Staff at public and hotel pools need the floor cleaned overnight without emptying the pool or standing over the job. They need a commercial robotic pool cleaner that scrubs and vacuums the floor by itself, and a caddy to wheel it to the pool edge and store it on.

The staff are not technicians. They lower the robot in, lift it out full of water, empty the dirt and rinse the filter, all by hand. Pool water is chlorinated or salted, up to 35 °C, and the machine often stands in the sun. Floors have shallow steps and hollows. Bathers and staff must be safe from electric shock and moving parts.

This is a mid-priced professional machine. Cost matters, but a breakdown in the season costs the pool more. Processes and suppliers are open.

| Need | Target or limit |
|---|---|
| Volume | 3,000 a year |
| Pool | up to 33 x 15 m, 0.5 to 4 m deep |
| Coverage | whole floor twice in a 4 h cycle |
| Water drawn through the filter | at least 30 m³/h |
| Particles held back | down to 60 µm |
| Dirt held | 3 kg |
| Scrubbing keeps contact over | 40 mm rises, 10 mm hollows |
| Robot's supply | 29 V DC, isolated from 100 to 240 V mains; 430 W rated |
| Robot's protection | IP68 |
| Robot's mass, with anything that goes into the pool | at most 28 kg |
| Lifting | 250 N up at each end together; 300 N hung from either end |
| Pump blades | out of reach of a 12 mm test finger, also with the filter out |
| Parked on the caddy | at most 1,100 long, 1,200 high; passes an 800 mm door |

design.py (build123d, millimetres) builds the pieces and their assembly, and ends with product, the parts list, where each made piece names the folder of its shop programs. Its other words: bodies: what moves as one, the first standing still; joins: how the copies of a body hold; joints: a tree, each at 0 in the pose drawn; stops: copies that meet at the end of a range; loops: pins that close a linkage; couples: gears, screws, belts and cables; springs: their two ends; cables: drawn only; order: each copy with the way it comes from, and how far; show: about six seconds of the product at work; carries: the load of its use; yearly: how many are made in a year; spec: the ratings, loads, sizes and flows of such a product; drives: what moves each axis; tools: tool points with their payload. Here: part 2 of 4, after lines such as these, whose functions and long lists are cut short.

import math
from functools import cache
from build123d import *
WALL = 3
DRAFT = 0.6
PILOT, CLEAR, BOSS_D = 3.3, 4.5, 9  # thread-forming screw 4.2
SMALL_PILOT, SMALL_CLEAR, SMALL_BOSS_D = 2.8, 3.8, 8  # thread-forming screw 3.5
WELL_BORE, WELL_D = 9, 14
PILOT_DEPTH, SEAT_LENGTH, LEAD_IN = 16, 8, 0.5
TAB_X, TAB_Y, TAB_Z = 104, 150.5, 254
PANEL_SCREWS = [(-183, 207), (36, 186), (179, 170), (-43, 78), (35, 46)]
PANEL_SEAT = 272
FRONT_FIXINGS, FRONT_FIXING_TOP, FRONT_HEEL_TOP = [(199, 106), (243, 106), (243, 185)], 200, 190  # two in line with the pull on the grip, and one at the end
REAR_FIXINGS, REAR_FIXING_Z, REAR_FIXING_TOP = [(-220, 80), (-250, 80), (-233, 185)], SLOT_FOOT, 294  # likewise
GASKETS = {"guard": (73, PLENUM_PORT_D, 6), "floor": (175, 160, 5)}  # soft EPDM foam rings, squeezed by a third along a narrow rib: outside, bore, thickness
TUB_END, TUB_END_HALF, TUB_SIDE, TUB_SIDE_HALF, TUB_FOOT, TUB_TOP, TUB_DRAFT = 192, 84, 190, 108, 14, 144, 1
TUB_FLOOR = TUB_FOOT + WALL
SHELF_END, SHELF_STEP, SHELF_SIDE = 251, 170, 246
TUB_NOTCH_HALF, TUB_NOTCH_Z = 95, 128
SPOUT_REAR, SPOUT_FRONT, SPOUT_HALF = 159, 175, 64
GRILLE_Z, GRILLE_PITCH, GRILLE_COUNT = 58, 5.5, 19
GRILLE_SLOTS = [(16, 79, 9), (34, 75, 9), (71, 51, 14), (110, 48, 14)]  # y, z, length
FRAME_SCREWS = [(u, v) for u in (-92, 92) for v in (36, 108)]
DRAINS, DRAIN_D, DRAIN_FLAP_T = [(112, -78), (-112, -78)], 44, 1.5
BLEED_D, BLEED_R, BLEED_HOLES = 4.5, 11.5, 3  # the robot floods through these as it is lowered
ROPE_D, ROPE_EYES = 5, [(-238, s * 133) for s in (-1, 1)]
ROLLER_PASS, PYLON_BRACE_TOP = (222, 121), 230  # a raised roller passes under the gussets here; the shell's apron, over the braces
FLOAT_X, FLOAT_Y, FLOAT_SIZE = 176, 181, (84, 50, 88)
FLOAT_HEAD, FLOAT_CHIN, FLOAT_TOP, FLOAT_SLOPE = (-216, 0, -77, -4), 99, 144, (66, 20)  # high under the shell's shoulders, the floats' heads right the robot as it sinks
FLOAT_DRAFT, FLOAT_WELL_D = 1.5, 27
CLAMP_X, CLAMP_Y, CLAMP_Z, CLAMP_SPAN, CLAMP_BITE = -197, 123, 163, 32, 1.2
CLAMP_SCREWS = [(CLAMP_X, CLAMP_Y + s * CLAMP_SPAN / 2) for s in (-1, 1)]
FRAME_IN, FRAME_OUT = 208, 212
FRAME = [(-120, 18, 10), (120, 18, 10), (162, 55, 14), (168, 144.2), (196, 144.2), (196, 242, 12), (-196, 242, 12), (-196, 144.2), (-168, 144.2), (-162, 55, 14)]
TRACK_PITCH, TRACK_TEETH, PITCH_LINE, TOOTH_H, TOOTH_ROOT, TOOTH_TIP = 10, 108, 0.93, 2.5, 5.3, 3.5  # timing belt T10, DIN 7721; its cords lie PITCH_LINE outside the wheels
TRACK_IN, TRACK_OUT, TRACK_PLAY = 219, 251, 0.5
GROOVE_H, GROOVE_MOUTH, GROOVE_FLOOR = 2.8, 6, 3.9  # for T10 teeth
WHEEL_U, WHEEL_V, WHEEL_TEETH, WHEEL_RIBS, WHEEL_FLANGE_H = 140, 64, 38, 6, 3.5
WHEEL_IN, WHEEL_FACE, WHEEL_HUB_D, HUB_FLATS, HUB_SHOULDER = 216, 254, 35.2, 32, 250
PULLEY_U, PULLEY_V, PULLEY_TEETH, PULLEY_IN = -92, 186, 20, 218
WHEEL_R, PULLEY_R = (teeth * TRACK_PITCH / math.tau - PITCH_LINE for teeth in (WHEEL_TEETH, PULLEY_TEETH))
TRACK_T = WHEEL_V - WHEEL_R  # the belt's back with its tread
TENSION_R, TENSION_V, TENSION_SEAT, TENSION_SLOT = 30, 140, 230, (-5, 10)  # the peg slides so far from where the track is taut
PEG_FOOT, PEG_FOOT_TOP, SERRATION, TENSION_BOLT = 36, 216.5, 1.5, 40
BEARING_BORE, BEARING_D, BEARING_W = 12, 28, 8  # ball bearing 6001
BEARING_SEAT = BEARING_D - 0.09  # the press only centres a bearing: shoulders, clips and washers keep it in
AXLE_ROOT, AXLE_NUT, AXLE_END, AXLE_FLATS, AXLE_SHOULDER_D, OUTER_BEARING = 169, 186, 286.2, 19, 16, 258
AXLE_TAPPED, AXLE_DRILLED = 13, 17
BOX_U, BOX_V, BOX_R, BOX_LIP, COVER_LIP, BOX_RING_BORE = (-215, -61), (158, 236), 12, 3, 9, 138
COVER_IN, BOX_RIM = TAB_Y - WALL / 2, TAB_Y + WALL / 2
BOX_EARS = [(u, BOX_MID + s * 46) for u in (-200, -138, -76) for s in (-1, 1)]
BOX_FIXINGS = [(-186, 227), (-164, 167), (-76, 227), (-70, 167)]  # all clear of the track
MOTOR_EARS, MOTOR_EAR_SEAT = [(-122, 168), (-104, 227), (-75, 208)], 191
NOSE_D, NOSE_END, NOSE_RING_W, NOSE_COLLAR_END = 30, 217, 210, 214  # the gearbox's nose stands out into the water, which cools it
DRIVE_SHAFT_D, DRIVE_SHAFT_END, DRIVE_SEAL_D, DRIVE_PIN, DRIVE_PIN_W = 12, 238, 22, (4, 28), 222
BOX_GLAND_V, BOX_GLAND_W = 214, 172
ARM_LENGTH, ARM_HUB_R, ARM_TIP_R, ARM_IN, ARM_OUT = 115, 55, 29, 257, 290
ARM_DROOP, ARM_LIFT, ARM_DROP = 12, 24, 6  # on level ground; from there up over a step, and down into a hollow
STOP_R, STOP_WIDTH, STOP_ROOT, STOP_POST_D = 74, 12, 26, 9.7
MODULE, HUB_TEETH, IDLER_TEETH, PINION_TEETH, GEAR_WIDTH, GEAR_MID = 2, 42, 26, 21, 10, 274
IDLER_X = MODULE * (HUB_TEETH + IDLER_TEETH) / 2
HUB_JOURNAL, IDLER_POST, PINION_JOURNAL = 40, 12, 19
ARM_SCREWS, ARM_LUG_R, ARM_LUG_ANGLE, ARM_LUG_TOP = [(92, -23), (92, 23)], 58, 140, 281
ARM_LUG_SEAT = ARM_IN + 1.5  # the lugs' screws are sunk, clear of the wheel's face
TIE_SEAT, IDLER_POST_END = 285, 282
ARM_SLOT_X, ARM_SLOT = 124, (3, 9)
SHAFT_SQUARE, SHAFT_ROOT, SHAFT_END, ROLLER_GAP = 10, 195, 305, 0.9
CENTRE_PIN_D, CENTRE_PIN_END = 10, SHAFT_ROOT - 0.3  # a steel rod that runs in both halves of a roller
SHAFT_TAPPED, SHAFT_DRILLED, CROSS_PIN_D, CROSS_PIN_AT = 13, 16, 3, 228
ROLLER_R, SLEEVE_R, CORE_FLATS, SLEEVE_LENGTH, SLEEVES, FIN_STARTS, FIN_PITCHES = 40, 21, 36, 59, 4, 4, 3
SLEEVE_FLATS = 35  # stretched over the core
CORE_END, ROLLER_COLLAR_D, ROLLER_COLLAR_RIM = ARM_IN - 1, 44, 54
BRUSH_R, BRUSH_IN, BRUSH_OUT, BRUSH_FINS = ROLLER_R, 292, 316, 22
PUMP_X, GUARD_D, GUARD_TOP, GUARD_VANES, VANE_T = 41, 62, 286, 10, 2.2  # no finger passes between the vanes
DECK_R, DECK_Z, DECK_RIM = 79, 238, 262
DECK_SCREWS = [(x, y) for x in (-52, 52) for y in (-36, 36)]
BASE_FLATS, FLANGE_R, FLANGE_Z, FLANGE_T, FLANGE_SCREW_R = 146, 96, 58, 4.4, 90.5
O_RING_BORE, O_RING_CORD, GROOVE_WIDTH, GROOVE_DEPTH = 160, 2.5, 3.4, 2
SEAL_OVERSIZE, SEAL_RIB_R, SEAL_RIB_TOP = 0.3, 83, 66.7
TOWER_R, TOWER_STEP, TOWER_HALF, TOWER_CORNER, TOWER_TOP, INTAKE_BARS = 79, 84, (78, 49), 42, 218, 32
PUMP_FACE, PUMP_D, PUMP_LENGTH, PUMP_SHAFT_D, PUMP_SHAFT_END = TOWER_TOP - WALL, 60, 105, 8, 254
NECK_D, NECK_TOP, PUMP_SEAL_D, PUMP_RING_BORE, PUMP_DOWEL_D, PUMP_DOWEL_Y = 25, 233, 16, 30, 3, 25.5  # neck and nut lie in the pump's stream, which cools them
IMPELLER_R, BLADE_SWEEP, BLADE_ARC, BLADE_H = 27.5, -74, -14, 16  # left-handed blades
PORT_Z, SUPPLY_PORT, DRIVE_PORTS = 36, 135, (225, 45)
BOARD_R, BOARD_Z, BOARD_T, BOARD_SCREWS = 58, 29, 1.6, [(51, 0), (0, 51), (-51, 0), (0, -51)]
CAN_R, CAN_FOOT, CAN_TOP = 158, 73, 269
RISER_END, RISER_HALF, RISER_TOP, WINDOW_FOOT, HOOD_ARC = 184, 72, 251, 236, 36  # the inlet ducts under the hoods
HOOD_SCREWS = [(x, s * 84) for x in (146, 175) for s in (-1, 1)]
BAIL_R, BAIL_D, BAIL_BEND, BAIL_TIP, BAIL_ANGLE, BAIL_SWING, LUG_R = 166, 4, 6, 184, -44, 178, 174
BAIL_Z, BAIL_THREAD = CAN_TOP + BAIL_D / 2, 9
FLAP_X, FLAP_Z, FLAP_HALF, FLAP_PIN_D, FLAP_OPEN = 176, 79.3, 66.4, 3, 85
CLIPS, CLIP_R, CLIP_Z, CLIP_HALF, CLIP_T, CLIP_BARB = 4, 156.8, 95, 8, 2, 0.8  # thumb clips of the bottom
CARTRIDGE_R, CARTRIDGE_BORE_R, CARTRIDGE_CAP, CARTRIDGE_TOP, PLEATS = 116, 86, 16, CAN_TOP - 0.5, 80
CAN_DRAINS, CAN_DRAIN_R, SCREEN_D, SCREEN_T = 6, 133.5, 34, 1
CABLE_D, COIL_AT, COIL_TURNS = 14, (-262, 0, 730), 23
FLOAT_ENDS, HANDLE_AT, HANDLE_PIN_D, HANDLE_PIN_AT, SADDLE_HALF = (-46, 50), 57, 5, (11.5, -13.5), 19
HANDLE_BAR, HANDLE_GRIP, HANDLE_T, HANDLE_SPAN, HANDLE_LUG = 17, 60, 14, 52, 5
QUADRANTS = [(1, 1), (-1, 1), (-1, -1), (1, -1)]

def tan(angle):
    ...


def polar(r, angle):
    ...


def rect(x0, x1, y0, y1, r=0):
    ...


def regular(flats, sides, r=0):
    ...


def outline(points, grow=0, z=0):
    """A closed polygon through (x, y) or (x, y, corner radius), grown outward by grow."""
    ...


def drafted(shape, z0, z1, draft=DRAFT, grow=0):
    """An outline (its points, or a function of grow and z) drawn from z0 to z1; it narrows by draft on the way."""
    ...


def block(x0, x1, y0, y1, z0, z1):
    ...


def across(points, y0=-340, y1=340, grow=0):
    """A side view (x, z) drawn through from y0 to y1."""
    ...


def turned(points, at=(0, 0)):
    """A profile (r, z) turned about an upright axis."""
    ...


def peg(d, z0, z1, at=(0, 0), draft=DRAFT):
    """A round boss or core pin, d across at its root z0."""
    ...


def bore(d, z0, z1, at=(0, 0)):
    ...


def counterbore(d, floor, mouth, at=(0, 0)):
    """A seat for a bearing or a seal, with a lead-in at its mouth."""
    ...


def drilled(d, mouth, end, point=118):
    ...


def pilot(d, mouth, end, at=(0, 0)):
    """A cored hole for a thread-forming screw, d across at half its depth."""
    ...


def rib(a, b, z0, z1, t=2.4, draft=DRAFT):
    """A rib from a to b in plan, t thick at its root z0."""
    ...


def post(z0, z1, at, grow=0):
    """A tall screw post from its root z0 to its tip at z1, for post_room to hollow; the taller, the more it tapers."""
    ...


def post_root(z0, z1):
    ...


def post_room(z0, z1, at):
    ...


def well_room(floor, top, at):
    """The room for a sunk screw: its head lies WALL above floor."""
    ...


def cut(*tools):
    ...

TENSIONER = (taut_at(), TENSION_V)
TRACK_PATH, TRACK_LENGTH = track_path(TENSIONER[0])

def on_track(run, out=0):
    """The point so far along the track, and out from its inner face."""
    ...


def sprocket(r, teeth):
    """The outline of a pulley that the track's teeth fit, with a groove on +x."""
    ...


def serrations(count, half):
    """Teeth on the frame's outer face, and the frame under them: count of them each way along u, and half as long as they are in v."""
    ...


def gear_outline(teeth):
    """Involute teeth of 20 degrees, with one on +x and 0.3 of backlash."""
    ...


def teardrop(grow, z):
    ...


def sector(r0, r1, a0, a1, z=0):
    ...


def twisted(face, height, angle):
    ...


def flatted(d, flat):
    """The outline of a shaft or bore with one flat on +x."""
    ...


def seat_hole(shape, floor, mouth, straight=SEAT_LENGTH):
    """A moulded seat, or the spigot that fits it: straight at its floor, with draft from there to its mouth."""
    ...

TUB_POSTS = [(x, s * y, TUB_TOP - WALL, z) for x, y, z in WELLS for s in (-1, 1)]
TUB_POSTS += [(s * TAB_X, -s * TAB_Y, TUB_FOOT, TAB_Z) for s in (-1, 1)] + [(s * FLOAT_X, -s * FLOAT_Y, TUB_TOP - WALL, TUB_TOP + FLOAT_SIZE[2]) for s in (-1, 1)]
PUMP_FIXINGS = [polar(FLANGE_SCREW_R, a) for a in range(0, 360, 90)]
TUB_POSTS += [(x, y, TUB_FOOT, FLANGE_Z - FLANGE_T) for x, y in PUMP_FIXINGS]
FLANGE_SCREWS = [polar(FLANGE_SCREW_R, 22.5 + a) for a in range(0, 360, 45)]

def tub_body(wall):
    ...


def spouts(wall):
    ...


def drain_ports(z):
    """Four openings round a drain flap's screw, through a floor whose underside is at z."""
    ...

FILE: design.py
def gusset(way, y, hem):
    """A rib under the shelf, at the front (way 1) or the rear; hem is its lower edge, outward from inside the tub."""
    return rib((way * (hem[0][0] + 5), y), (way * (hem[-1][0] - 2), y), TUB_TOP - WALL, 68, 3) & across([(way * x, z) for x, z in [(hem[0][0], 150), *hem, (hem[-1][0], 150)]])


@cache
def make_tub():
    under = TUB_TOP - WALL
    shelf = [(150, TUB_END_HALF), (SHELF_END, TUB_END_HALF, 10), (SHELF_END, SHELF_SIDE, 10), (SHELF_STEP, SHELF_SIDE, 6), (SHELF_STEP, FRAME_IN - 0.3), (TUB_SIDE_HALF - 4, FRAME_IN - 0.3, 4), (TUB_SIDE_HALF - 4, 150)]
    fixings = [(x, s * y) for x, y in FRONT_FIXINGS for s in (-1, 1)]
    wells = [(REAR_FIXING_Z, (x, s * y)) for x, y in REAR_FIXINGS for s in (-1, 1)] + [(CLAMP_Z, at) for at in CLAMP_SCREWS]
    (near, pylon_y), (far, _), _ = REAR_FIXINGS
    with BuildPart() as tub:
        add(tub_body(0))
        for sx, sy in QUADRANTS:
            add(drafted([(sx * p[0], sy * p[1], *p[2:]) for p in shelf], under, TUB_TOP, 0))
            add([gusset(sx, sy * y, [(100, 70), (140, 70), (190, 122), (SHELF_END, 135)]) for y in (123, 163)] + [gusset(sx, sy * 200, [(100, 132), (150, 132), (SHELF_END, 136)])])
        add(drafted([(far - 12, -pylon_y - 20, 6), (2 - TUB_END, -pylon_y - 20), (2 - TUB_END, pylon_y + 20), (far - 12, pylon_y + 20, 6)], under, TUB_TOP, 0))  # this bridge makes one beam of the rear shelves; the front bumper does so at the front
        for s in (-1, 1):  # the robot hangs from either handle by these: under the front bumper's heels, and under the pylons of the rear one
            add(gusset(1, s * (FRONT_FIXINGS[0][1] - 5), [(150, 70), (180, 70), ROLLER_PASS, (SHELF_END, 132)]))
            add([gusset(-1, s * (pylon_y + dy), [(170, 70), (198, 70), ROLLER_PASS, (10 - far, 133)]) for dy in (-8.5, 8.5)])
        add([Rot(0, 0, a) * Plane.XZ.location * peg(BOSS_D + 0.5, TUB_SIDE - 4, FRAME_IN - WALL, at) for a in (0, 180) for at in FRAME_SCREWS])
        cut(tub_body(WALL), block(-300, 300, -300, 300, TUB_TOP, TUB_TOP + 2))
        cut(across([(-TUB_NOTCH_HALF - 1, TUB_TOP + 1), (1 - TUB_NOTCH_HALF, TUB_NOTCH_Z, 4), (TUB_NOTCH_HALF - 1, TUB_NOTCH_Z, 4), (TUB_NOTCH_HALF + 1, TUB_TOP + 1)]))
        add(spouts(2.6) + [post(z0, z1, (x, y)) for x, y, z0, z1 in TUB_POSTS] + [peg(WELL_D, z, under, at, -DRAFT) for z, at in wells])
        add([rib((near, s * pylon_y), (far, s * pylon_y), under, REAR_FIXING_Z - 2, 4.2, 0.52) for s in (-1, 1)])  # a web joins two wells into a pylon
        add([rib((near, s * pylon_y), (1 - TUB_END, s * pylon_y), under, PYLON_BRACE_TOP, 3.6, 0.52) & across([(near, under), (1 - TUB_END, under), (1 - TUB_END, TUB_TOP + 12), (near + 6, PYLON_BRACE_TOP), (near, PYLON_BRACE_TOP)]) for s in (-1, 1)])
        add([peg(BOSS_D, TUB_TOP, under - 11, at) for at in fixings] + [peg(SMALL_BOSS_D, TUB_FOOT, TUB_FOOT + 12, at) for at in DRAINS] + [peg(ROPE_D + 8, TUB_TOP, under - 6, at) for at in ROPE_EYES])
        add(rib(*CLAMP_SCREWS, under, CLAMP_Z - CABLE_D / 2 + CLAMP_BITE, 3.2))  # the clamp presses the cable onto this rib
        cut(spouts(0), [post_room(z0, z1, (x, y)) for x, y, z0, z1 in TUB_POSTS], [room for z, at in wells for room in well_room(z, under, at)])
        cut([pilot(PILOT, TUB_TOP, under - 11, at) for at in fixings] + [pilot(SMALL_PILOT, TUB_FOOT, TUB_FOOT + 12, at) for at in DRAINS] + [pilot(ROPE_D + 0.6, TUB_TOP, under - 6, at) for at in ROPE_EYES])
        cut([Rot(0, 0, a) * Plane.XZ.location * pilot(PILOT, FRAME_IN - WALL, TUB_SIDE - 2, at) for a in (0, 180) for at in FRAME_SCREWS])
        cut([Pos(*at) * port for at in DRAINS for port in drain_ports(TUB_FOOT)])
        for s in (-1, 1):  # drain grilles in both end walls
            with BuildSketch(Plane.YZ.offset(s * (TUB_END - 2.5))):
                with Locations((0, GRILLE_Z)), GridLocations(GRILLE_PITCH, 0, GRILLE_COUNT, 1):
                    Rectangle(2.5, 12)
            extrude(amount=3, both=True, mode=Mode.SUBTRACT)
            with BuildSketch(Plane.YZ.offset(s * TUB_END)) as slots:
                for y, z, length in GRILLE_SLOTS:
                    with Locations((-y, z), (y, z)):
                        SlotOverall(length, 4.5)
            cut(extrude(slots.sketch, amount=40, both=True, mode=Mode.PRIVATE) - tub_body(WALL + 1))
    return tub.part


def frame_posts(way):
    return [(way * u, v) for u, v in PANEL_SCREWS]


STOP_POSTS = [(s * (WHEEL_U - p.X), WHEEL_V + p.Y) for s in (-1, 1) for a, side in ((ARM_DROOP + ARM_DROP, 1), (ARM_DROOP - ARM_LIFT, -1)) for p in [Vector(STOP_R, side * (STOP_WIDTH + STOP_POST_D) / 2).rotate(Axis.Z, a)]]


AXLE_HEXAGON = [(y, x) for x, y, _ in regular(AXLE_FLATS, 6)]


def side_frame(way):
    posts = [(at, PANEL_SEAT) for at in frame_posts(way)] + [(at, ARM_JOINT + 1) for at in STOP_POSTS]
    hubs, deep, well_floor = [(s * WHEEL_U, WHEEL_V) for s in (-1, 1)], FRAME_IN - 13, FRAME_IN - WALL
    with BuildPart() as frame:
        add(drafted(FRAME, FRAME_IN, FRAME_OUT, 1))
        add([peg(d, FRAME_IN, end, at) for at in hubs for d, end in ((19.5, AXLE_NUT), (AXLE_FLATS + 9, FRAME_IN - 4), (AXLE_FLATS + 9, WHEEL_IN - 1))])
        add([rib((-WHEEL_U, WHEEL_V + dv), (WHEEL_U, WHEEL_V + dv), FRAME_IN, deep) for dv in (-7, 7)] + [rib((-158, 125), (158, 125), FRAME_IN, FRAME_IN - 5)])
        add([rib((u, 42), (u, 124), FRAME_IN, deep) for u, _ in hubs] + [rib((u, 22), (u, 124), FRAME_IN, deep) for u in (-102, 102)])
        add([rib((u, 22), (u, BOX_V[1]), FRAME_IN, deep) for u in (-52, 0)] + [rib((-52, TENSION_V + dv), (0, TENSION_V + dv), FRAME_IN, deep) for dv in (-12, 14)])  # round the tension peg
        add([post(FRAME_IN, top, at) for at, top in posts] + [rib(a, b, FRAME_IN + 1, WHEEL_FACE, 2.8) for a, b in (STOP_POSTS[:2], STOP_POSTS[2:])])
        add([peg(WELL_D + 1, FRAME_IN, well_floor, at) for at in FRAME_SCREWS] + [Pos(*TENSIONER) * serrations(19, PEG_FOOT / 2 + 1)])
        cut([post_room(FRAME_IN, top, at) for at, top in posts] + [peg(2 * post_root(FRAME_IN, top), FRAME_IN, deep - 1, at, -DRAFT) for at, top in posts])
        cut([peg(BEARING_BORE + 0.1, AXLE_NUT, FRAME_IN, at, -DRAFT) for at in hubs])
        cut([Pos(*at) * drafted(AXLE_HEXAGON, FRAME_IN, WHEEL_IN, -DRAFT, 0.05) for at in hubs])  # they hold the axles while the nuts are tightened
        cut([room for at in FRAME_SCREWS for room in well_room(well_floor, FRAME_OUT, at)], [bore(CLEAR, FRAME_IN, FRAME_OUT, at) for at in BOX_FIXINGS])
        cut(Pos(*TENSIONER) * drafted(rect(TENSION_SLOT[0] - 3.4, TENSION_SLOT[1] + 3.4, -3.4, 3.4, 0.5), FRAME_IN, FRAME_OUT + SERRATION, -DRAFT))
        cut(peg(NOSE_D + 2 * WALL + 0.3, FRAME_IN, FRAME_OUT, (PULLEY_U, PULLEY_V)))
    return frame.part


def make_right_frame():
    return side_frame(1)


def make_left_frame():
    return side_frame(-1)


def make_float():
    """A foot on the tub's post, and a head that reaches over the side frame."""
    (length, width, seat), (run, fall) = FLOAT_SIZE, FLOAT_SLOPE
    with BuildPart() as part:
        add(drafted(rect(*FLOAT_HEAD, 8), FLOAT_CHIN, FLOAT_TOP, FLOAT_DRAFT))
        cut(across([(-run, FLOAT_TOP), (0, FLOAT_TOP - fall), (0, FLOAT_TOP)]))
        fillet([edge for edge in part.edges() if edge.bounding_box().min.Z > FLOAT_CHIN + 1], 4)
        add(drafted(rect(-length / 2, length / 2, -width / 2, width / 2, 8), FLOAT_CHIN, 0, FLOAT_DRAFT))
        cut(post(-WALL, seat, (0, 0), 0.2), peg(FLOAT_WELL_D, seat, FLOAT_TOP, draft=-FLOAT_DRAFT))
    return part.part


BLEED_SPOTS = [polar(BLEED_R, 45 + k * 360 / BLEED_HOLES) for k in range(BLEED_HOLES)]


def make_drain_flap():
    """The pumps' suction draws it shut; out of the pool, the water's weight bends it open."""
    with BuildPart() as flap:
        with BuildSketch():
            Circle(DRAIN_D / 2)
            Circle(CLEAR / 2, mode=Mode.SUBTRACT)
            with Locations(BLEED_SPOTS):
                Circle(BLEED_D / 2, mode=Mode.SUBTRACT)
        extrude(amount=DRAIN_FLAP_T)
    return flap.part


def make_cable_clamp():
    bosses, height = [(0, s * CLAMP_SPAN / 2) for s in (-1, 1)], 14
    with BuildPart() as clamp:
        add(drafted(rect(-6, 6, -CLAMP_SPAN / 2 - 6, CLAMP_SPAN / 2 + 6, 5), 0, WALL, 0))
        add([Plane.YZ * bore(CABLE_D + 6, -6, 6) & block(-7, 7, -20, 20, 0, 20)] + [peg(BOSS_D, 0, height, at) for at in bosses])
        cut(Plane.YZ * bore(CABLE_D, -7, 7), [pilot(PILOT, 0, height, at) for at in bosses])
    return clamp.part


# ---- Drive units and tracks

BOX = rect(*BOX_U, *BOX_V, BOX_R)


def box_flange(z0, z1):
    return [drafted(BOX, z0, z1, 0, BOX_LIP)] + [drafted(rect(u - 5.5, u + 5.5, v - 7, v + 7, 5), z0, z1, 0) for u, v in BOX_EARS]


def box_body(wall):
    return drafted(BOX, BOX_RIM, FRAME_IN - wall, DRAFT, -wall)


def box_ring_path(grow=0, z=0):
    """The line on the flange that is as long as the O-ring."""
    return outline(BOX, grow + (math.pi * (BOX_RING_BORE + O_RING_CORD) - outline(BOX).length) / math.tau, z)


def box_gland_place():
    return Pos(BOX_U[1] - (BOX_GLAND_W - BOX_RIM) * tan(DRAFT), BOX_GLAND_V, BOX_GLAND_W) * Rot(0, 90 - DRAFT, 0)


def make_drive_box():
    floor, shaft = FRAME_IN - WALL, (PULLEY_U, PULLEY_V)
    with BuildPart() as box:
        add([box_body(0), *box_flange(BOX_RIM, BOX_RIM + FLANGE_T), peg(NOSE_D + 2 * WALL, FRAME_IN, NOSE_COLLAR_END, shaft)])
        add([peg(SMALL_BOSS_D, BOX_RIM, BOX_RIM + 11, at) for at in BOX_EARS])
        cut(box_body(WALL), drafted(box_ring_path, BOX_RIM, BOX_RIM + GROOVE_DEPTH, 0, GROOVE_WIDTH / 2) - drafted(box_ring_path, BOX_RIM, BOX_RIM + WALL, 0, -GROOVE_WIDTH / 2))
        add([peg(BOSS_D, floor, FRAME_IN - PILOT_DEPTH, at) for at in BOX_FIXINGS] + [peg(SMALL_BOSS_D, floor, MOTOR_EAR_SEAT, at) for at in MOTOR_EARS])
        cut([pilot(PILOT, FRAME_IN, FRAME_IN - 13.5, at) for at in BOX_FIXINGS] + [pilot(SMALL_PILOT, MOTOR_EAR_SEAT, floor, at) for at in MOTOR_EARS] + [pilot(SMALL_PILOT, BOX_RIM, BOX_RIM + 11, at) for at in BOX_EARS])
        cut(counterbore(NOSE_D + 0.1, NOSE_COLLAR_END, floor, shaft))  # it centres the gearbox, whose O-ring seals in it
        cut(box_gland_place() * bore(12.2, -5, 2))
    return box.part


def make_drive_cover():
    top, u = BOX_RIM, -TAB_X
    with BuildPart() as cover:
        add(box_flange(COVER_IN, top))
        add(drafted(BOX, top, top + COVER_LIP, 1, -WALL - 0.4) - drafted(BOX, top, top + COVER_LIP + 1, -1, -WALL - 2.8))  # the lip locates the cover and keeps it flat on the O-ring
        add(block(u - 12, u + 12, BOX_V[1], TAB_Z, COVER_IN, top))
        add(Plane.XZ * bore(SMALL_BOSS_D, -TAB_Z, -BOX_V[1] - BOX_LIP - 1, (u, TAB_Y)))  # a tab of the top shell is screwed on here
        cut(Plane.XZ * pilot(PILOT, -TAB_Z, 13.5 - TAB_Z, (u, TAB_Y)), [bore(SMALL_CLEAR, COVER_IN, top, at) for at in BOX_EARS])
    return cover.part


@cache
def make_track():
    back = []
    for (_, r, _, turn, start), following in zip(TRACK_PATH, TRACK_PATH[1:] + TRACK_PATH[:1]):
        arc = [on_track(start + turn * r * f, TRACK_T) for f in (0, 0.5, 1)]
        back += [Edge.make_three_point_arc(*arc), Edge.make_line(arc[2], on_track(following[4], TRACK_T))]
    tooth = [(-TOOTH_ROOT / 2, 0), (-TOOTH_TIP / 2, -TOOTH_H), (TOOTH_TIP / 2, -TOOTH_H), (TOOTH_ROOT / 2, 0)]
    with BuildPart() as track:
        with BuildSketch(Plane.XY.offset(TRACK_IN)):
            add(Face(Wire(back)))
            Polygon(*[on_track(k * TRACK_PITCH + run, out) for k in range(TRACK_TEETH) for run, out in tooth], align=None, mode=Mode.SUBTRACT)
        extrude(amount=TRACK_OUT - TRACK_IN)
    return track.part


WHEEL_TREAD = (TRACK_IN - TRACK_PLAY, TRACK_OUT + TRACK_PLAY)


def wheel_tooth(w):
    """Half a tooth at w: the corners of its root and of its land, seen along its middle. Grooves draw outward and lands inward."""
    draw, half = (w - sum(WHEEL_TREAD) / 2) * tan(DRAFT), math.pi / WHEEL_TEETH
    return polar(WHEEL_R - GROOVE_H - draw, math.degrees(half - (GROOVE_FLOOR / 2 + 0.6 * draw) / (WHEEL_R - GROOVE_H))), (WHEEL_R + draw, half * WHEEL_R - GROOVE_MOUTH / 2 - 1.5 * draw)


def round_wheel(half_tooth):
    """The outline of a wheel with a groove on +x, from half of one tooth."""
    corners = [(x, -y) for x, y in half_tooth] + list(half_tooth[::-1])
    return [tuple(Vector(p).rotate(Axis.Z, (k + 0.5) * 360 / WHEEL_TEETH))[:2] for k in range(WHEEL_TEETH) for p in corners]


def make_wheel():
    """Toothed flanges keep the track on from both sides: the inner one closes the grooves, the outer one stands on the lands."""
    hub_end, rim, (inner, outer) = OUTER_BEARING + BEARING_W, WHEEL_R + WHEEL_FLANGE_H, WHEEL_TREAD
    (_, wide), (root, narrow) = wheel_tooth(inner), wheel_tooth(outer)
    with BuildPart() as wheel:
        add(Solid.make_loft([outline(round_wheel(wheel_tooth(w)), 0, w) for w in WHEEL_TREAD], ruled=True))
        add(drafted(round_wheel([(rim, wide[1]), wide]), WHEEL_IN, inner, 0))
        add(drafted(round_wheel([root, narrow, (rim, narrow[1])]), outer, WHEEL_FACE, 0))
        cut(peg(2 * (WHEEL_R - GROOVE_H - 2.6), WHEEL_FACE, inner))
        add(peg(WHEEL_HUB_D, WHEEL_IN, hub_end))
        cut(bore(WHEEL_HUB_D + 2, HUB_SHOULDER, hub_end) - seat_hole(regular(HUB_FLATS, 6), hub_end, HUB_SHOULDER, WALL))  # six flats drive the hub gear
        with PolarLocations(0, WHEEL_RIBS):
            add(rib((WHEEL_HUB_D / 2 - 1.5, 0), (WHEEL_R - 5, 0), WHEEL_IN + 1, HUB_SHOULDER, 3))
        cut(peg(BEARING_D - 1.2, OUTER_BEARING, WHEEL_IN), counterbore(BEARING_SEAT, WHEEL_IN + BEARING_W, WHEEL_IN), counterbore(BEARING_SEAT, OUTER_BEARING, hub_end))
    return wheel.part


def make_drive_pulley():
    """The shaft's cross pin drives it between two ribs."""
    flange, inside, slot = TRACK_OUT + TRACK_PLAY, 2 * (PULLEY_R - GROOVE_H - 2.7), DRIVE_PIN[0] / 2 + 0.1
    with BuildPart() as pulley:
        add(drafted(sprocket(PULLEY_R, PULLEY_TEETH), flange, PULLEY_IN, DRAFT, 0.15))
        add(bore(2 * PULLEY_R + 7, flange, flange + 2.5))
        cut(peg(inside, flange + 2.5, DRIVE_SHAFT_END + WALL), peg(inside - 0.4, PULLEY_IN, DRIVE_SHAFT_END))
        add([peg(DRIVE_SHAFT_D + 6.4, DRIVE_SHAFT_END, PULLEY_IN), rib((-inside / 2, 0), (inside / 2, 0), DRIVE_SHAFT_END, PULLEY_IN, 2 * (slot + WALL))])
        with PolarLocations(0, 2, 90):
            add(rib((DRIVE_SHAFT_D / 2 + 1, 0), (inside / 2 + 0.5, 0), DRIVE_SHAFT_END, PULLEY_IN + 1))
        cut(seat_hole(lambda grow, z: Wire.make_circle(DRIVE_SHAFT_D / 2 + 0.05 + grow, Plane.XY.offset(z)), DRIVE_SHAFT_END, PULLEY_IN), bore(5.3, PULLEY_IN, TRACK_OUT))
        cut(drafted(rect(1 - inside / 2, inside / 2 - 1, -slot, slot), PULLEY_IN, DRIVE_SHAFT_END))
    return pulley.part


def make_tension_peg():
    """It is slid along its slot until the track is taut; the serrations keep it there."""
    half = PEG_FOOT / 2
    with BuildPart() as part:
        add(drafted(rect(-half, half, -half, half, 6), FRAME_OUT, PEG_FOOT_TOP))
        add([peg(16.5, FRAME_OUT, TENSION_SEAT), bore(BEARING_BORE, TENSION_SEAT, TENSION_SEAT + BEARING_W)])
        with PolarLocations(0, 8):  # these ribs brace the peg, and keep the roller on its bearing
            add(rib((7, 0), (half - 0.5, 0), PEG_FOOT_TOP - 1, TENSION_SEAT - 3.5))
        cut(serrations(13, half + 1), peg(6.3, TENSION_SEAT + BEARING_W, FRAME_OUT - 1, draft=-DRAFT))
    return part.part


def make_tension_roller():
    seat, stop = TENSION_SEAT, TENSION_SEAT + BEARING_W
    r, inner, web, (near, far) = TENSION_R, TENSION_R - 2.6, TENSION_SEAT - 2.5, WHEEL_TREAD
    with BuildPart() as roller:
        with BuildSketch(Plane.XZ):
            Polygon((r - 0.2, near), (r, (near + far) / 2), (r - 0.2, far), (inner + 0.2, far), (inner, seat), (BEARING_D / 2 + 2.1, seat), (BEARING_D / 2 + 2, stop), (BEARING_SEAT / 2 + LEAD_IN, stop), (BEARING_SEAT / 2, stop - LEAD_IN), (BEARING_SEAT / 2, seat), (12, seat), (12, web),
                    (inner, web), (inner + 0.2, near), align=None)
        revolve(axis=Axis.Z)
    return roller.part


CLIP_GROOVE = (8, OUTER_BEARING + BEARING_W + 0.1, 1.05)  # E-clip DIN 6799 8

def make_wheel_axle():
    r, (groove_d, groove, width) = BEARING_BORE / 2, CLIP_GROOVE
    with BuildPart() as axle:
        with BuildSketch(Plane.XZ):
            Polygon((0, AXLE_ROOT), (4, AXLE_ROOT), (5, AXLE_ROOT + 1), (5, AXLE_NUT - 1), (4, AXLE_NUT - 1), (4, AXLE_NUT + 2), (r - 0.5, AXLE_NUT + 2), (r, AXLE_NUT + 2.5), (r, FRAME_IN),
                    (AXLE_SHOULDER_D / 2, FRAME_IN), (AXLE_SHOULDER_D / 2, WHEEL_IN), (r, WHEEL_IN), (r, groove), (groove_d / 2, groove), (groove_d / 2, groove + width), (r, groove + width),
                    (r, AXLE_END - 0.5), (r - 0.5, AXLE_END), (0, AXLE_END), align=None)
        revolve(axis=Axis.Z)
        add(drafted(AXLE_HEXAGON, FRAME_IN, WHEEL_IN - 1, 0))
        cut(bore(6, AXLE_END, AXLE_END - AXLE_TAPPED), drilled(5, AXLE_END, AXLE_END - AXLE_DRILLED, 140))
    return axle.part


# ---- Brush arms

ARM_FLOOR, ARM_JOINT, ARM_LUGS = ARM_OUT - WALL, ARM_IN + WALL, [polar(ARM_LUG_R, s * ARM_LUG_ANGLE) for s in (-1, 1)]


def arm_body(wall):
    body = drafted(teardrop, ARM_JOINT, ARM_OUT - wall, 1.5, -wall)
    return body.fillet(6 - wall, body.edges().group_by(Axis.Z)[-1])


def make_arm_housing():
    idler, tip, (slot_width, slot_length) = (IDLER_X, 0), (ARM_LENGTH, 0), ARM_SLOT
    with BuildPart() as housing:
        add([arm_body(0)] + [peg(BOSS_D, ARM_JOINT, ARM_LUG_TOP, at) for at in ARM_LUGS])
        cut(arm_body(WALL), [pilot(SMALL_PILOT, ARM_JOINT, ARM_LUG_TOP - 2.5, at) for at in ARM_LUGS])
        cut(rib((ARM_SLOT_X, -ARM_HUB_R), (ARM_SLOT_X, ARM_HUB_R), ARM_JOINT, ARM_JOINT + slot_length, slot_width, 2))  # the arm drains here
        add([peg(25, ARM_FLOOR, AXLE_END - 3.2), peg(18, ARM_FLOOR, GEAR_MID), peg(17, ARM_FLOOR, GEAR_MID + GEAR_WIDTH / 2 + 0.3, idler)])
        add([peg(PINION_JOURNAL + 6, ARM_FLOOR, GEAR_MID + 1.8, tip)] + [peg(SMALL_BOSS_D - 0.5, ARM_FLOOR, ARM_JOINT, at) for at in ARM_SCREWS])
        cut(bore(19, AXLE_END - 0.2, ARM_OUT), peg(BEARING_BORE + 0.45, GEAR_MID, AXLE_END), peg(PINION_JOURNAL + 0.3, GEAR_MID, ARM_OUT, tip))
        cut(bore(IDLER_POST - 0.05, GEAR_MID, IDLER_POST_END, idler), bore(CLEAR, IDLER_POST_END, ARM_OUT, idler), peg(8.6, TIE_SEAT, ARM_OUT, idler, -DRAFT))
        cut([pilot(SMALL_PILOT, ARM_JOINT, ARM_FLOOR - 3, at) for at in ARM_SCREWS])
    return housing.part


def make_arm_plate():
    idler, tip = (IDLER_X, 0), (ARM_LENGTH, 0)
    flank = [(-46, STOP_ROOT / 2, 0), (6 - STOP_R, STOP_WIDTH / 2, 8), (-6 - STOP_R, STOP_WIDTH / 2, 3)]  # the finger that swings between the frame's posts
    with BuildPart() as plate:
        add([drafted(teardrop, ARM_IN, ARM_JOINT, 0), drafted(flank + [(x, -y, r) for x, y, r in flank[::-1]], ARM_IN, ARM_JOINT, 0)] + [bore(BOSS_D, ARM_IN, ARM_JOINT, at) for at in ARM_LUGS])
        add(drafted(teardrop, ARM_JOINT, ARM_JOINT + 2, 0, -WALL - 0.3) - drafted(teardrop, ARM_JOINT, ARM_JOINT + 3, 0, -WALL - 2))  # locating lip
        add([peg(HUB_JOURNAL + 6, ARM_JOINT, GEAR_MID - 1.8), peg(17, ARM_JOINT, GEAR_MID - GEAR_WIDTH / 2 - 0.3, idler), peg(PINION_JOURNAL + 6, ARM_JOINT, GEAR_MID - 1.8, tip)])
        add(peg(IDLER_POST, GEAR_MID - GEAR_WIDTH / 2 - 1, IDLER_POST_END, idler))  # the idler turns on this post, whose screw ties the housing down
        cut(peg(HUB_JOURNAL + 0.5, GEAR_MID, ARM_IN), peg(PINION_JOURNAL + 0.3, GEAR_MID, ARM_IN, tip), peg(11, ARM_IN, TIE_SEAT - PILOT_DEPTH - 4, idler), pilot(PILOT, IDLER_POST_END, TIE_SEAT - PILOT_DEPTH - 4, idler))
        cut([bore(SMALL_CLEAR, ARM_IN, ARM_JOINT, at) for at in ARM_SCREWS + ARM_LUGS])
        cut([peg(BOSS_D + 1, ARM_IN, ARM_LUG_SEAT, at) for at in ARM_LUGS])
    return plate.part


def gear_blank(teeth):
    """A toothed rim on a web in the middle."""
    inside = MODULE * (teeth - 2.5) - 6
    rim = Solid.extrude(gear_outline(teeth).moved(Location((0, 0, GEAR_MID - GEAR_WIDTH / 2))), (0, 0, GEAR_WIDTH))
    return rim - [peg(inside, GEAR_MID + s * GEAR_WIDTH / 2, GEAR_MID + s * 1.5, draft=2) for s in (-1, 1)]


def make_hub_gear():
    floor = OUTER_BEARING + BEARING_W
    with BuildPart() as gear:
        add([gear_blank(HUB_TEETH), peg(HUB_JOURNAL, GEAR_MID, HUB_SHOULDER), peg(HUB_JOURNAL, GEAR_MID, ARM_FLOOR - 0.3)])
        cut([room & peg(WHEEL_HUB_D, HUB_SHOULDER, GEAR_MID) for room in seat_hole(regular(HUB_FLATS + 0.1, 6), floor, HUB_SHOULDER, WALL)], peg(HUB_JOURNAL - 6.4, ARM_FLOOR, floor))
    return gear.part


def make_idler():
    with BuildPart() as gear:
        add([gear_blank(IDLER_TEETH), *(peg(IDLER_POST + 6, GEAR_MID, GEAR_MID + s * GEAR_WIDTH / 2) for s in (-1, 1))])
        cut(bore(IDLER_POST + 0.25, ARM_IN, ARM_OUT))
    return gear.part


def make_pinion():
    with BuildPart() as gear:
        add([gear_blank(PINION_TEETH), peg(PINION_JOURNAL, GEAR_MID, ARM_IN - 1), peg(PINION_JOURNAL, GEAR_MID, BRUSH_IN - 1)])
        cut([drafted(regular(SHAFT_SQUARE + 0.1, 4), GEAR_MID, end, -DRAFT) for end in (ARM_IN - 2, BRUSH_IN)])
    return gear.part


def make_roller_shaft():
    with BuildPart() as shaft:
        with BuildSketch(Plane.XY.offset(SHAFT_ROOT)):
            Rectangle(SHAFT_SQUARE, SHAFT_SQUARE)
        extrude(amount=SHAFT_END - SHAFT_ROOT)
        cut(bore(5, SHAFT_END, SHAFT_END - SHAFT_TAPPED), drilled(4.2, SHAFT_END, SHAFT_END - SHAFT_DRILLED))
        cut(Plane.YZ * bore(CROSS_PIN_D, -SHAFT_SQUARE, SHAFT_SQUARE, (0, CROSS_PIN_AT)))
    return shaft.part


def make_centre_pin():
    """It makes one beam of the two halves, which still turn each with its own track."""
    with BuildPart() as pin:
        Cylinder(CENTRE_PIN_D / 2, 2 * CENTRE_PIN_END)
    return pin.part


COLLAR_IN, COLLAR_OUT = ROLLER_GAP + SLEEVES * SLEEVE_LENGTH, ARM_IN - 0.3
COLLAR_MID = (COLLAR_IN + COLLAR_OUT) / 2


def make_roller_collar():
    with BuildPart() as collar:
        add([peg(ROLLER_COLLAR_D, COLLAR_MID, end) for end in (COLLAR_IN, COLLAR_OUT)] + [bore(ROLLER_COLLAR_RIM, COLLAR_MID, COLLAR_MID + WALL)])
        cut(drafted(regular(CORE_FLATS + 0.2, 8), COLLAR_IN, COLLAR_OUT, -DRAFT))
    return collar.part


CORE_VOID = [(7.5, -5.5), (11.5, -9.5), (15.5, -5.5), (15.5, 5.5), (11.5, 9.5), (7.5, 5.5)]
CORE_HOLES = [[p[:2] for p in regular(SHAFT_SQUARE + 0.3, 4)]] + [[tuple(Vector(p).rotate(Axis.Z, a))[:2] for p in CORE_VOID] for a in range(0, 360, 90)]


def make_roller_core():
    with BuildPart() as core:
        with BuildSketch(Plane.XY.offset(ROLLER_GAP)):
            add(Face(outline(regular(CORE_FLATS, 8)), [outline(hole) for hole in CORE_HOLES]))
        extrude(amount=CORE_END - ROLLER_GAP)
        cut(Plane.YZ * bore(CROSS_PIN_D + 0.1, -CORE_FLATS, CORE_FLATS, (0, CROSS_PIN_AT)))
    return core.part


def brush_sleeve(hand):
    turn, fin = 360 / FIN_STARTS * FIN_PITCHES, 10
    with BuildPart() as sleeve:
        with BuildSketch():
            Circle(SLEEVE_R)
            with PolarLocations(0, 8):
                Rectangle(ROLLER_R - 4, 1.4, align=(Align.MIN, Align.CENTER))
        extrude(amount=SLEEVE_LENGTH)
        blunt = [Solid.extrude(sector(SLEEVE_R - 2, ROLLER_R + 1, a, a + s * hand * fin, z), (0, 0, -s * 1.5)) for s, a, z in ((-1, 0, 0), (1, hand * turn, SLEEVE_LENGTH))]
        with PolarLocations(0, FIN_STARTS, 22.5):
            add(twisted(sector(SLEEVE_R - 1, ROLLER_R, -fin / 2, fin / 2), SLEEVE_LENGTH, hand * turn) - blunt)  # the fins end blunt at each joint
        cut(drafted(regular(SLEEVE_FLATS, 8), 0, SLEEVE_LENGTH, 0))
    return sleeve.part


def make_right_sleeve():
    return brush_sleeve(1)


def make_left_sleeve():
    return brush_sleeve(-1)


def make_corner_brush():
    with BuildPart() as brush:
        with PolarLocations(0, BRUSH_FINS):
            add(rib((12.5, 0), (BRUSH_R + 1, 0), BRUSH_IN, BRUSH_OUT, 2.2, 1))
        add(turned([(0, BRUSH_IN), (BRUSH_R, BRUSH_IN), (BRUSH_R - 0.5, BRUSH_OUT, 9), (17, BRUSH_OUT), (12, SHAFT_END), (0, SHAFT_END)]), mode=Mode.INTERSECT)
        add([bore(2 * BRUSH_R - 22, BRUSH_IN, BRUSH_IN + WALL), peg(27, BRUSH_IN, SHAFT_END, draft=1), bore(PINION_JOURNAL, BRUSH_IN - 1, BRUSH_IN)])
        cut(drafted(regular(SHAFT_SQUARE, 4), BRUSH_IN - 1, SHAFT_END, 0))
    return brush.part


# ---- Pump unit

BASE = regular(BASE_FLATS, 8, 12)
TOWER = rect(-TOWER_HALF[0], TOWER_HALF[0], -TOWER_HALF[1], TOWER_HALF[1], TOWER_CORNER)
PUMPS = [(s * PUMP_X, 0) for s in (1, -1)]
PUMP_DOWELS = [(x, PUMP_DOWEL_Y) for x, _ in PUMPS]


def base_body(wall):
    return drafted(BASE, FLANGE_Z, TUB_FLOOR + wall, DRAFT, -wall)


def port(angle):
    """On the outside of the base's wall, z pointing outward."""
    return Rot(0, 0, angle) * Pos(BASE_FLATS / 2 - (FLANGE_Z - PORT_Z) * tan(DRAFT), 0, PORT_Z) * Rot(0, 90 + DRAFT, 0)


def make_pump_base():
    under, groove = FLANGE_Z - FLANGE_T, O_RING_BORE / 2 - 0.3
    with BuildPart() as base:
        add([base_body(0), peg(2 * FLANGE_R, FLANGE_Z, under, draft=1)] + [peg(BOSS_D, under, FLANGE_Z - 14, at) for at in FLANGE_SCREWS])
        cut(base_body(WALL))
        add([peg(7, TUB_FLOOR + 1, BOARD_Z, at) for at in BOARD_SCREWS])
        add(drafted(rect(-25, 25, -15, 15, 3), TUB_FLOOR + 1, BOARD_Z - 3, 1, 2.4) - drafted(rect(-25, 25, -15, 15, 3), TUB_FLOOR + WALL, BOARD_Z, -1, 0.3))  # pocket for the desiccant
        cut(turned(rect(groove, groove + GROOVE_WIDTH, FLANGE_Z - GROOVE_DEPTH, FLANGE_Z + 1)))
        cut([pilot(PILOT, FLANGE_Z, FLANGE_Z - 14, at) for at in FLANGE_SCREWS] + [bore(CLEAR, under, FLANGE_Z, at) for at in PUMP_FIXINGS] + [pilot(2.3, BOARD_Z, TUB_FLOOR + WALL, at) for at in BOARD_SCREWS])
        cut(port(SUPPLY_PORT) * bore(20.2, -5, 2), [port(a) * bore(12.2, -5, 2) for a in DRIVE_PORTS])
    return base.part


def tower_body(wall):
    return peg(2 * (TOWER_R - wall), FLANGE_Z, TOWER_STEP - wall) + drafted(TOWER, TOWER_STEP - 10, TOWER_TOP - wall, DRAFT, -wall)


def intake_bars():
    """A ring of bars between the tower and the deck keeps fingers from the impellers while the filter is out."""
    line = outline(TOWER, -5.5)
    steps = [((k + 0.5) / INTAKE_BARS - (TOWER_HALF[1] - TOWER_CORNER) / line.length) % 1 for k in range(INTAKE_BARS)]
    spots = [(line @ t, (line % t).cross(Vector(0, 0, 3))) for t in steps]
    return [rib(at - out, at + out, TOWER_TOP, DECK_Z - 0.5, 2.8) for at, out in spots if all((at - Vector(boss)).length > SMALL_BOSS_D for boss in DECK_SCREWS)]


def make_pump_tower():
    flange_top = FLANGE_Z + 4
    with BuildPart() as tower:
        add([tower_body(0), peg(2 * FLANGE_R, FLANGE_Z, flange_top, draft=1)] + [peg(SMALL_BOSS_D, TOWER_TOP, DECK_Z, at) for at in DECK_SCREWS] + intake_bars())
        with PolarLocations(0, 16, 11.25):  # the filter's bottom rests on these ribs
            add(rib((GASKETS["floor"][0] / 2 + 1, 0), (FLANGE_R - 1, 0), flange_top, CAN_FOOT - WALL))
        add(turned([(SEAL_RIB_R - 1.3, flange_top), (SEAL_RIB_R + 1.3, flange_top), (SEAL_RIB_R + 1.1, SEAL_RIB_TOP), (SEAL_RIB_R - 1.1, SEAL_RIB_TOP)]))  # and its gasket on this ring
        cut(tower_body(WALL))
        add([peg(PUMP_DOWEL_D + 4.5, TOWER_TOP, TOWER_TOP + 4, at) for at in PUMP_DOWELS])
        cut([counterbore(NECK_D + 0.2, TOWER_TOP, PUMP_FACE, at) for at in PUMPS], [counterbore(PUMP_DOWEL_D + 0.2, TOWER_TOP + 1.5, PUMP_FACE, at) for at in PUMP_DOWELS])
        cut([pilot(SMALL_PILOT, DECK_Z, TOWER_TOP, at) for at in DECK_SCREWS] + [bore(CLEAR, FLANGE_Z, flange_top, at) for at in FLANGE_SCREWS + PUMP_FIXINGS])
    return tower.part


def make_pump_deck():
    with BuildPart() as deck:
        add(peg(2 * DECK_R, DECK_Z, DECK_RIM))
        cut(peg(2 * DECK_R - 5.4, DECK_RIM, DECK_Z + WALL))
        add([peg(GUARD_D, DECK_Z, GUARD_TOP, at) for at in PUMPS] + [rib((-30, s * 58), (30, s * 58), DECK_Z + 1, DECK_Z + 9, 2) for s in (-1, 1)] + [rib((-11, 0), (11, 0), DECK_Z + 1, DECK_RIM, 2)])
        add(turned([(DECK_R - 10, DECK_Z + 1), (DECK_R - 8, DECK_Z + 1), (DECK_R - 8.2, DECK_Z + 8), (DECK_R - 9.8, DECK_Z + 8)]))
        add([rib((0, s * (DECK_R - 9)), (0, s * (DECK_R - 2)), DECK_Z + 1, DECK_RIM - 8, 2) for s in (-1, 1)] + [peg(6, DECK_Z + 1, DECK_Z + 5, (0, s * 22)) for s in (-1, 1)])
        cut([peg(2, DECK_Z + 5, DECK_Z + WALL, (0, s * 22)) for s in (-1, 1)])
        cut([peg(GUARD_D - 4.4, DECK_Z, GUARD_TOP, at) for at in PUMPS])
        with Locations(PUMPS):
            add(peg(9, GUARD_TOP, GUARD_TOP - 14))
            with PolarLocations(0, GUARD_VANES):
                add(rib((3.5, 0), (GUARD_D / 2 - 1.8, 0), GUARD_TOP, GUARD_TOP - 14, VANE_T))
            cut(peg(4, GUARD_TOP, GUARD_TOP - 14))
        cut([bore(SMALL_CLEAR, DECK_Z, DECK_Z + WALL, at) for at in DECK_SCREWS])
    return deck.part


def blade_room():
    """A blade ends in blunt edges at the sides of this sector."""
    return Solid.extrude(sector(4, IMPELLER_R + 5, BLADE_ARC / 2, BLADE_SWEEP + BLADE_ARC / 2, DECK_Z), (0, 0, BLADE_H + 2))


def blade_ramp():
    """The room under a blade, up to its middle."""
    return twisted(sector(5, IMPELLER_R + 4, BLADE_ARC / 2, -120, DECK_Z + 1), BLADE_H, BLADE_SWEEP) & blade_room()


def make_impeller():
    with BuildPart() as impeller:
        add(peg(15, DECK_Z, PUMP_SHAFT_END + WALL))
        with PolarLocations(0, 3):
            add(twisted(sector(6, IMPELLER_R, 0, BLADE_ARC, DECK_Z + 1), BLADE_H, BLADE_SWEEP) & blade_room())
            add(peg(15.2, DECK_Z + 1, DECK_Z + 1 + BLADE_H, draft=-1) & blade_ramp())  # under the blades the hub's draft runs the other way
        cut(seat_hole(flatted(PUMP_SHAFT_D + 0.1, 3.05), PUMP_SHAFT_END, DECK_Z), bore(4.3, DECK_Z, DECK_RIM))
    return impeller.part


def make_control_board():
    with BuildPart() as board:
        with BuildSketch():
            Circle(BOARD_R)
            with Locations(BOARD_SCREWS):
                Circle(1.6, mode=Mode.SUBTRACT)
        extrude(amount=BOARD_T)
    return board.part


# ---- Filter

RISER = rect(120, RISER_END, -RISER_HALF, RISER_HALF, 6)
BAIL_AXIS = Rot(0, 0, BAIL_ANGLE)
CAN_DRAIN_SPOTS = [polar(CAN_DRAIN_R, k * 360 / CAN_DRAINS) for k in range(CAN_DRAINS)]


def can_body(wall):
    return peg(2 * (CAN_R - wall), CAN_TOP, CAN_FOOT)


def riser(wall):
    return drafted(RISER, RISER_TOP, CAN_FOOT + wall, DRAFT, -wall)


def can_windows():
    """The notches where the ducts and the hoods open into the canister."""
    notches = [drafted(rect(120, RISER_END - 10, -RISER_HALF + 2.6, RISER_HALF - 2.6), CAN_TOP, WINDOW_FOOT, DRAFT, 0.15), Solid.extrude(sector(140, 170, -HOOD_ARC - 0.2, HOOD_ARC + 0.2, CAN_TOP - WALL), (0, 0, WALL))]
    return [Rot(0, 0, a) * notch for a in (0, 180) for notch in notches]


def make_inlet_duct():
    with BuildPart() as duct:
        add([riser(0), drafted(rect(138, RISER_END - 3, -90, 90, 5), RISER_TOP - WALL, RISER_TOP, 0)] + [peg(SMALL_BOSS_D - 0.5, RISER_TOP - 1, RISER_TOP - 12, at) for at in HOOD_SCREWS])
        cut(riser(2.6), can_body(0), drafted(rect(SPOUT_REAR, SPOUT_FRONT - 2, -SPOUT_HALF + 2, SPOUT_HALF - 2, 4), CAN_FOOT, CAN_FOOT + 5, 0))
        cut([pilot(SMALL_PILOT, RISER_TOP, RISER_TOP - 12, at) for at in HOOD_SCREWS], Plane.XZ * bore(FLAP_PIN_D + 0.06, -90, 90, (FLAP_X, FLAP_Z)))
    return duct.part


def can_radius(z):
    return CAN_R - (CAN_TOP - z) * tan(DRAFT)


def clip_pocket():
    return Plane.YZ * drafted(rect(-CLIP_HALF - 1.5, CLIP_HALF + 1.5, CLIP_Z - 0.2, CLIP_Z + 5), can_radius(CLIP_Z) - CLIP_BARB - 0.4, CAN_R, 0)


def make_canister():
    with BuildPart() as can:
        add(can_body(0))
        with PolarLocations(0, 2, BAIL_ANGLE):
            add(drafted(rect(CAN_R - 2, LUG_R + WALL, -9, 9, 2), CAN_TOP - 1, RISER_TOP))
            cut(drafted(rect(CAN_R + 0.5, LUG_R, -6, 6), CAN_TOP - 1, RISER_TOP + WALL))
            add(drafted(rect(LUG_R, LUG_R + WALL, -7, 7), CAN_TOP - 1, BAIL_Z + 6))
            cut(Plane.YZ * bore(BAIL_D + 0.4, LUG_R - 3, LUG_R + 6, (0, BAIL_Z)))
        with PolarLocations(0, 2):
            add(Solid.extrude(sector(CAN_R - 1, CAN_R + 3, 40, 128, CAN_TOP - WALL), (0, 0, WALL)))  # rim
        with PolarLocations(0, CLIPS, BAIL_ANGLE):
            cut(clip_pocket())
        cut(can_body(WALL), can_windows())
    return can.part


CLIP_TIP, CLIP_TAB = can_radius(CLIP_Z) - CLIP_BARB, (CLIP_R + 7, CLIP_Z + 13)


def clip_part(side):
    """A side view drawn across a clip's width."""
    front = [(-CLIP_HALF, CAN_FOOT - WALL), (CLIP_HALF, CAN_FOOT - WALL), (CLIP_HALF - 0.5, CLIP_TAB[1] + 1), (0.5 - CLIP_HALF, CLIP_TAB[1] + 1)]
    return across(side, -20, 20) & Plane.YZ * drafted(front, CAN_R - 20, CAN_R + 20, 0)


def make_canister_bottom():
    """Four clips hook into the canister's wall from outside; a thumb behind the tab lets one go."""
    under, edge, fit = CAN_FOOT - WALL, can_radius(CAN_FOOT), can_radius(CAN_FOOT) - WALL - 0.3
    root, lean = CLIP_R + CLIP_T, (CLIP_Z - CAN_FOOT) * tan(DRAFT)
    clip = [(CLIP_R, CAN_FOOT), (root, CAN_FOOT), (root + 0.3, CLIP_Z + 4), CLIP_TAB, (CLIP_TAB[0] - CLIP_T, CLIP_TAB[1]), (CLIP_R, CLIP_Z + 4), (CLIP_TIP, CLIP_Z + 1), (CLIP_TIP, CLIP_Z), (CLIP_R - lean, CLIP_Z)]
    with BuildPart() as bottom:
        with BuildSketch(Plane.XZ):
            Polygon((TOWER_R + 1, under), (edge, under), (edge, CAN_FOOT), (fit, CAN_FOOT), (fit - 0.2, CAN_FOOT + 5), (fit - 1.7, CAN_FOOT + 5), (fit - 1.9, CAN_FOOT),
                    (CARTRIDGE_BORE_R - 0.3, CAN_FOOT), (CARTRIDGE_BORE_R - 0.7, CAN_FOOT + 12), (CARTRIDGE_BORE_R - 2.7, CAN_FOOT + 12), (CARTRIDGE_BORE_R - 3, CAN_FOOT), (TOWER_R + 1, CAN_FOOT), align=None)
        revolve(axis=Axis.Z)
        with PolarLocations(0, CLIPS, BAIL_ANGLE):
            add([clip_part(clip), drafted(rect(fit - 1, root, -CLIP_HALF - 7, CLIP_HALF + 7, 2), under, CAN_FOOT, 0)])
            cut(block(CLIP_TIP - 1, CLIP_R, -CLIP_HALF - 1, CLIP_HALF + 1, under, CAN_FOOT))  # a window for the mould, outside the spigot
        with PolarLocations(CAN_DRAIN_R, CAN_DRAINS):
            add(peg(SMALL_BOSS_D, under, under + 12))
            cut(pilot(SMALL_PILOT, under, under + 12), drain_ports(under))
    return bottom.part


def make_floor_gasket():
    return ring(*GASKETS["floor"])


def hood_body(wall):
    body = drafted(RISER, RISER_TOP, CAN_TOP + 1, 1.5, -wall) & across([(100, RISER_TOP - 20), (RISER_END + 1.5, RISER_TOP - 20), (RISER_END + 0.5, CAN_TOP, 15), (100, CAN_TOP)], grow=-wall)
    return body.solid()


def make_inlet_hood():
    with BuildPart() as hood:
        add([hood_body(0)] + [drafted(rect(x - 5.5, x + 5.5, math.copysign(RISER_HALF - 4, y), y + math.copysign(5.5, y), 5), RISER_TOP, RISER_TOP + WALL, 0) for x, y in HOOD_SCREWS])
        cut(hood_body(2.6), peg(2 * CAN_R + 0.8, RISER_TOP - 1, CAN_TOP - WALL), bore(2 * CAN_R - 10, RISER_TOP, CAN_TOP))
        add(Solid.extrude(sector(CAN_R - 9, CAN_R, -HOOD_ARC, HOOD_ARC, CAN_TOP - WALL), (0, 0, WALL)))
        cut([bore(SMALL_CLEAR, RISER_TOP, RISER_TOP + WALL, at) for at in HOOD_SCREWS])
    return hood.part


def make_inlet_flap():
    """Cut from a profile, about its pin. The pumps lift it until its lip meets the duct's wall, short of upright, so that it falls shut again."""
    floor, tip, t = CAN_FOOT + 2.6 - FLAP_Z, SPOUT_REAR - FLAP_X - 1.5, 1.8
    with BuildPart() as flap:
        with BuildSketch():
            Polygon((tip, floor), (-2, floor), (-0.5, -2.5), (-2, floor + t), (-8, floor + t), (-8, 4.4), (-8 - t, 4.4), (-8 - t, floor + t), (tip, floor + t), align=None)
            Circle(FLAP_PIN_D / 2 + 1.7)
            Circle(FLAP_PIN_D / 2 + 0.2, mode=Mode.SUBTRACT)
        extrude(amount=FLAP_HALF, both=True)
    return flap.part


FLAP_PIN_LENGTH = 2 * RISER_HALF - 4


def make_flap_pin():
    with BuildPart() as pin:
        Cylinder(FLAP_PIN_D / 2, FLAP_PIN_LENGTH)
    return pin.part


BAIL_KNEE = math.degrees(math.asin(BAIL_BEND / (BAIL_R + BAIL_BEND)))


def make_bail():
    """Hard-drawn wire, sprung into its lugs; a lock nut on each end keeps it from drawing out under the filter's weight."""
    knee, tangent = polar(BAIL_R + BAIL_BEND, BAIL_KNEE)[0], polar(BAIL_R, BAIL_KNEE)
    with BuildPart() as bail:
        with BuildLine():
            end = Line((BAIL_TIP, 0), (knee, 0))
            TangentArc(end @ 1, tangent, tangent=end % 1)
            ThreePointArc(tangent, (0, BAIL_R), (-tangent[0], tangent[1]))
            TangentArc((-knee, 0), (-tangent[0], tangent[1]), tangent=(1, 0))
            Line((-knee, 0), (-BAIL_TIP, 0))
        with BuildSketch(Plane.YZ.offset(BAIL_TIP)):
            Circle(BAIL_D / 2)
        sweep()
    return bail.part


# ---- On the cable

def float_body(inset):
    r, (tail, nose) = CABLE_D / 2, FLOAT_ENDS
    flank = Edge.make_spline([Vector(x - inset, 0, z) for x, z in ((r + 4, tail), (25, -24), (29, 0), (24, 27), (r + 6, nose))])
    return Solid.revolve(Face(Wire([flank, *Wire.make_polygon([flank @ 1, (0, 0, nose), (0, 0, tail), flank @ 0], False).edges()])), 360, Axis.Z)


def make_cable_float():
    """Its foam grips the cable at its waist."""
    with BuildPart() as part:
        add(float_body(0))
        cut([peg(CABLE_D, 0, end, draft=-1) for end in FLOAT_ENDS])
        cut(block(-0.6, 0.6, -40, 40, FLOAT_ENDS[0] + 2, FLOAT_ENDS[1] - 2) - float_body(0.8))  # seam
    return part.part


def saddle_blank():
    """A cable clamp is screwed onto it; its two cheeks carry the handle's pin."""
    (x, z), half = HANDLE_PIN_AT, CLAMP_SPAN / 2
    cheek = across([(x - 7, 0), (x - 5.5, z - 5.5, 5), (x + 5.5, z - 5.5, 5), (x + 7, 0)])
    with BuildPart() as saddle:
        add(drafted(rect(-6, x + 7, -half - 6, half + 6, 3), 0, -WALL, 0))
        add(Plane.YZ * bore(CABLE_D + 5, -6, x + 7) & drafted(rect(-6, x + 7, -half, half), 0, -CABLE_D))
        add([rib((x - 6.5, s * (SADDLE_HALF - 2)), (x + 6.5, s * (SADDLE_HALF - 2)), -1, z - 6, 4) & cheek for s in (-1, 1)])
        cut(Plane.YZ * bore(CABLE_D, -7, x + 8) - block(-1.5, 1.5, -half, half, -CABLE_D, CLAMP_BITE - CABLE_D / 2))  # a rib bites into the cable's jacket
        cut([bore(CLEAR, 0, -WALL, (0, s * half)) for s in (-1, 1)])
    return saddle.part


def make_handle_saddle():
    with BuildPart() as saddle:
        add(saddle_blank())
        cut(Plane.XZ * bore(HANDLE_PIN_D, -SADDLE_HALF - 1, SADDLE_HALF + 1, HANDLE_PIN_AT))
    return saddle.part


def handle_cores(s):
    """What is cored from one end of the handle: the rope's way, the grip, and the pin's eye."""
    cores = [peg(ROPE_D + 1, 0, s * HANDLE_SPAN, (HANDLE_BAR, 0), -DRAFT), peg(HANDLE_T - 5.5, s * HANDLE_SPAN, s * 1.5, (HANDLE_GRIP, 0)), bore(HANDLE_PIN_D + 1, s * SADDLE_HALF, s * HANDLE_SPAN)]
    return [Plane.XZ * core for core in cores]


def make_cable_handle():
    """About its pin. The pull rope runs through its inner bar, so that the robot is not hauled out by its cable."""
    top, lug_y = HANDLE_T / 2 - 1.5, SADDLE_HALF + 0.3 + HANDLE_LUG / 2
    with BuildPart() as handle:
        add([Plane.XZ * bore(HANDLE_T, -HANDLE_SPAN, HANDLE_SPAN, (x, 0)) for x in (HANDLE_BAR, HANDLE_GRIP)])
        for s, way in QUADRANTS:
            add(drafted(rect(HANDLE_BAR, HANDLE_GRIP, s * (HANDLE_SPAN - 10), s * (HANDLE_SPAN - 0.5)), 0, way * top, 1))
            cut([drafted(rect(x, x + 13, s * (HANDLE_SPAN - 7.8), s * (HANDLE_SPAN - 2.7)), way * top, way * 1.2, 1) for x in (HANDLE_BAR + 7.5, HANDLE_GRIP - 20.5)])
            add(rib((-6, s * lug_y), (HANDLE_BAR, s * lug_y), 0, way * top, HANDLE_LUG) & across(rect(-top, HANDLE_BAR + top, -top, top, top - 0.5)))
            add([rib((HANDLE_BAR, s * y), (HANDLE_BAR + HANDLE_T / 2 + 1.5, s * y), 0, way * top, 2) for y in (6, 20, 34)])
        cut(handle_cores(-1), handle_cores(1))
    return handle.part
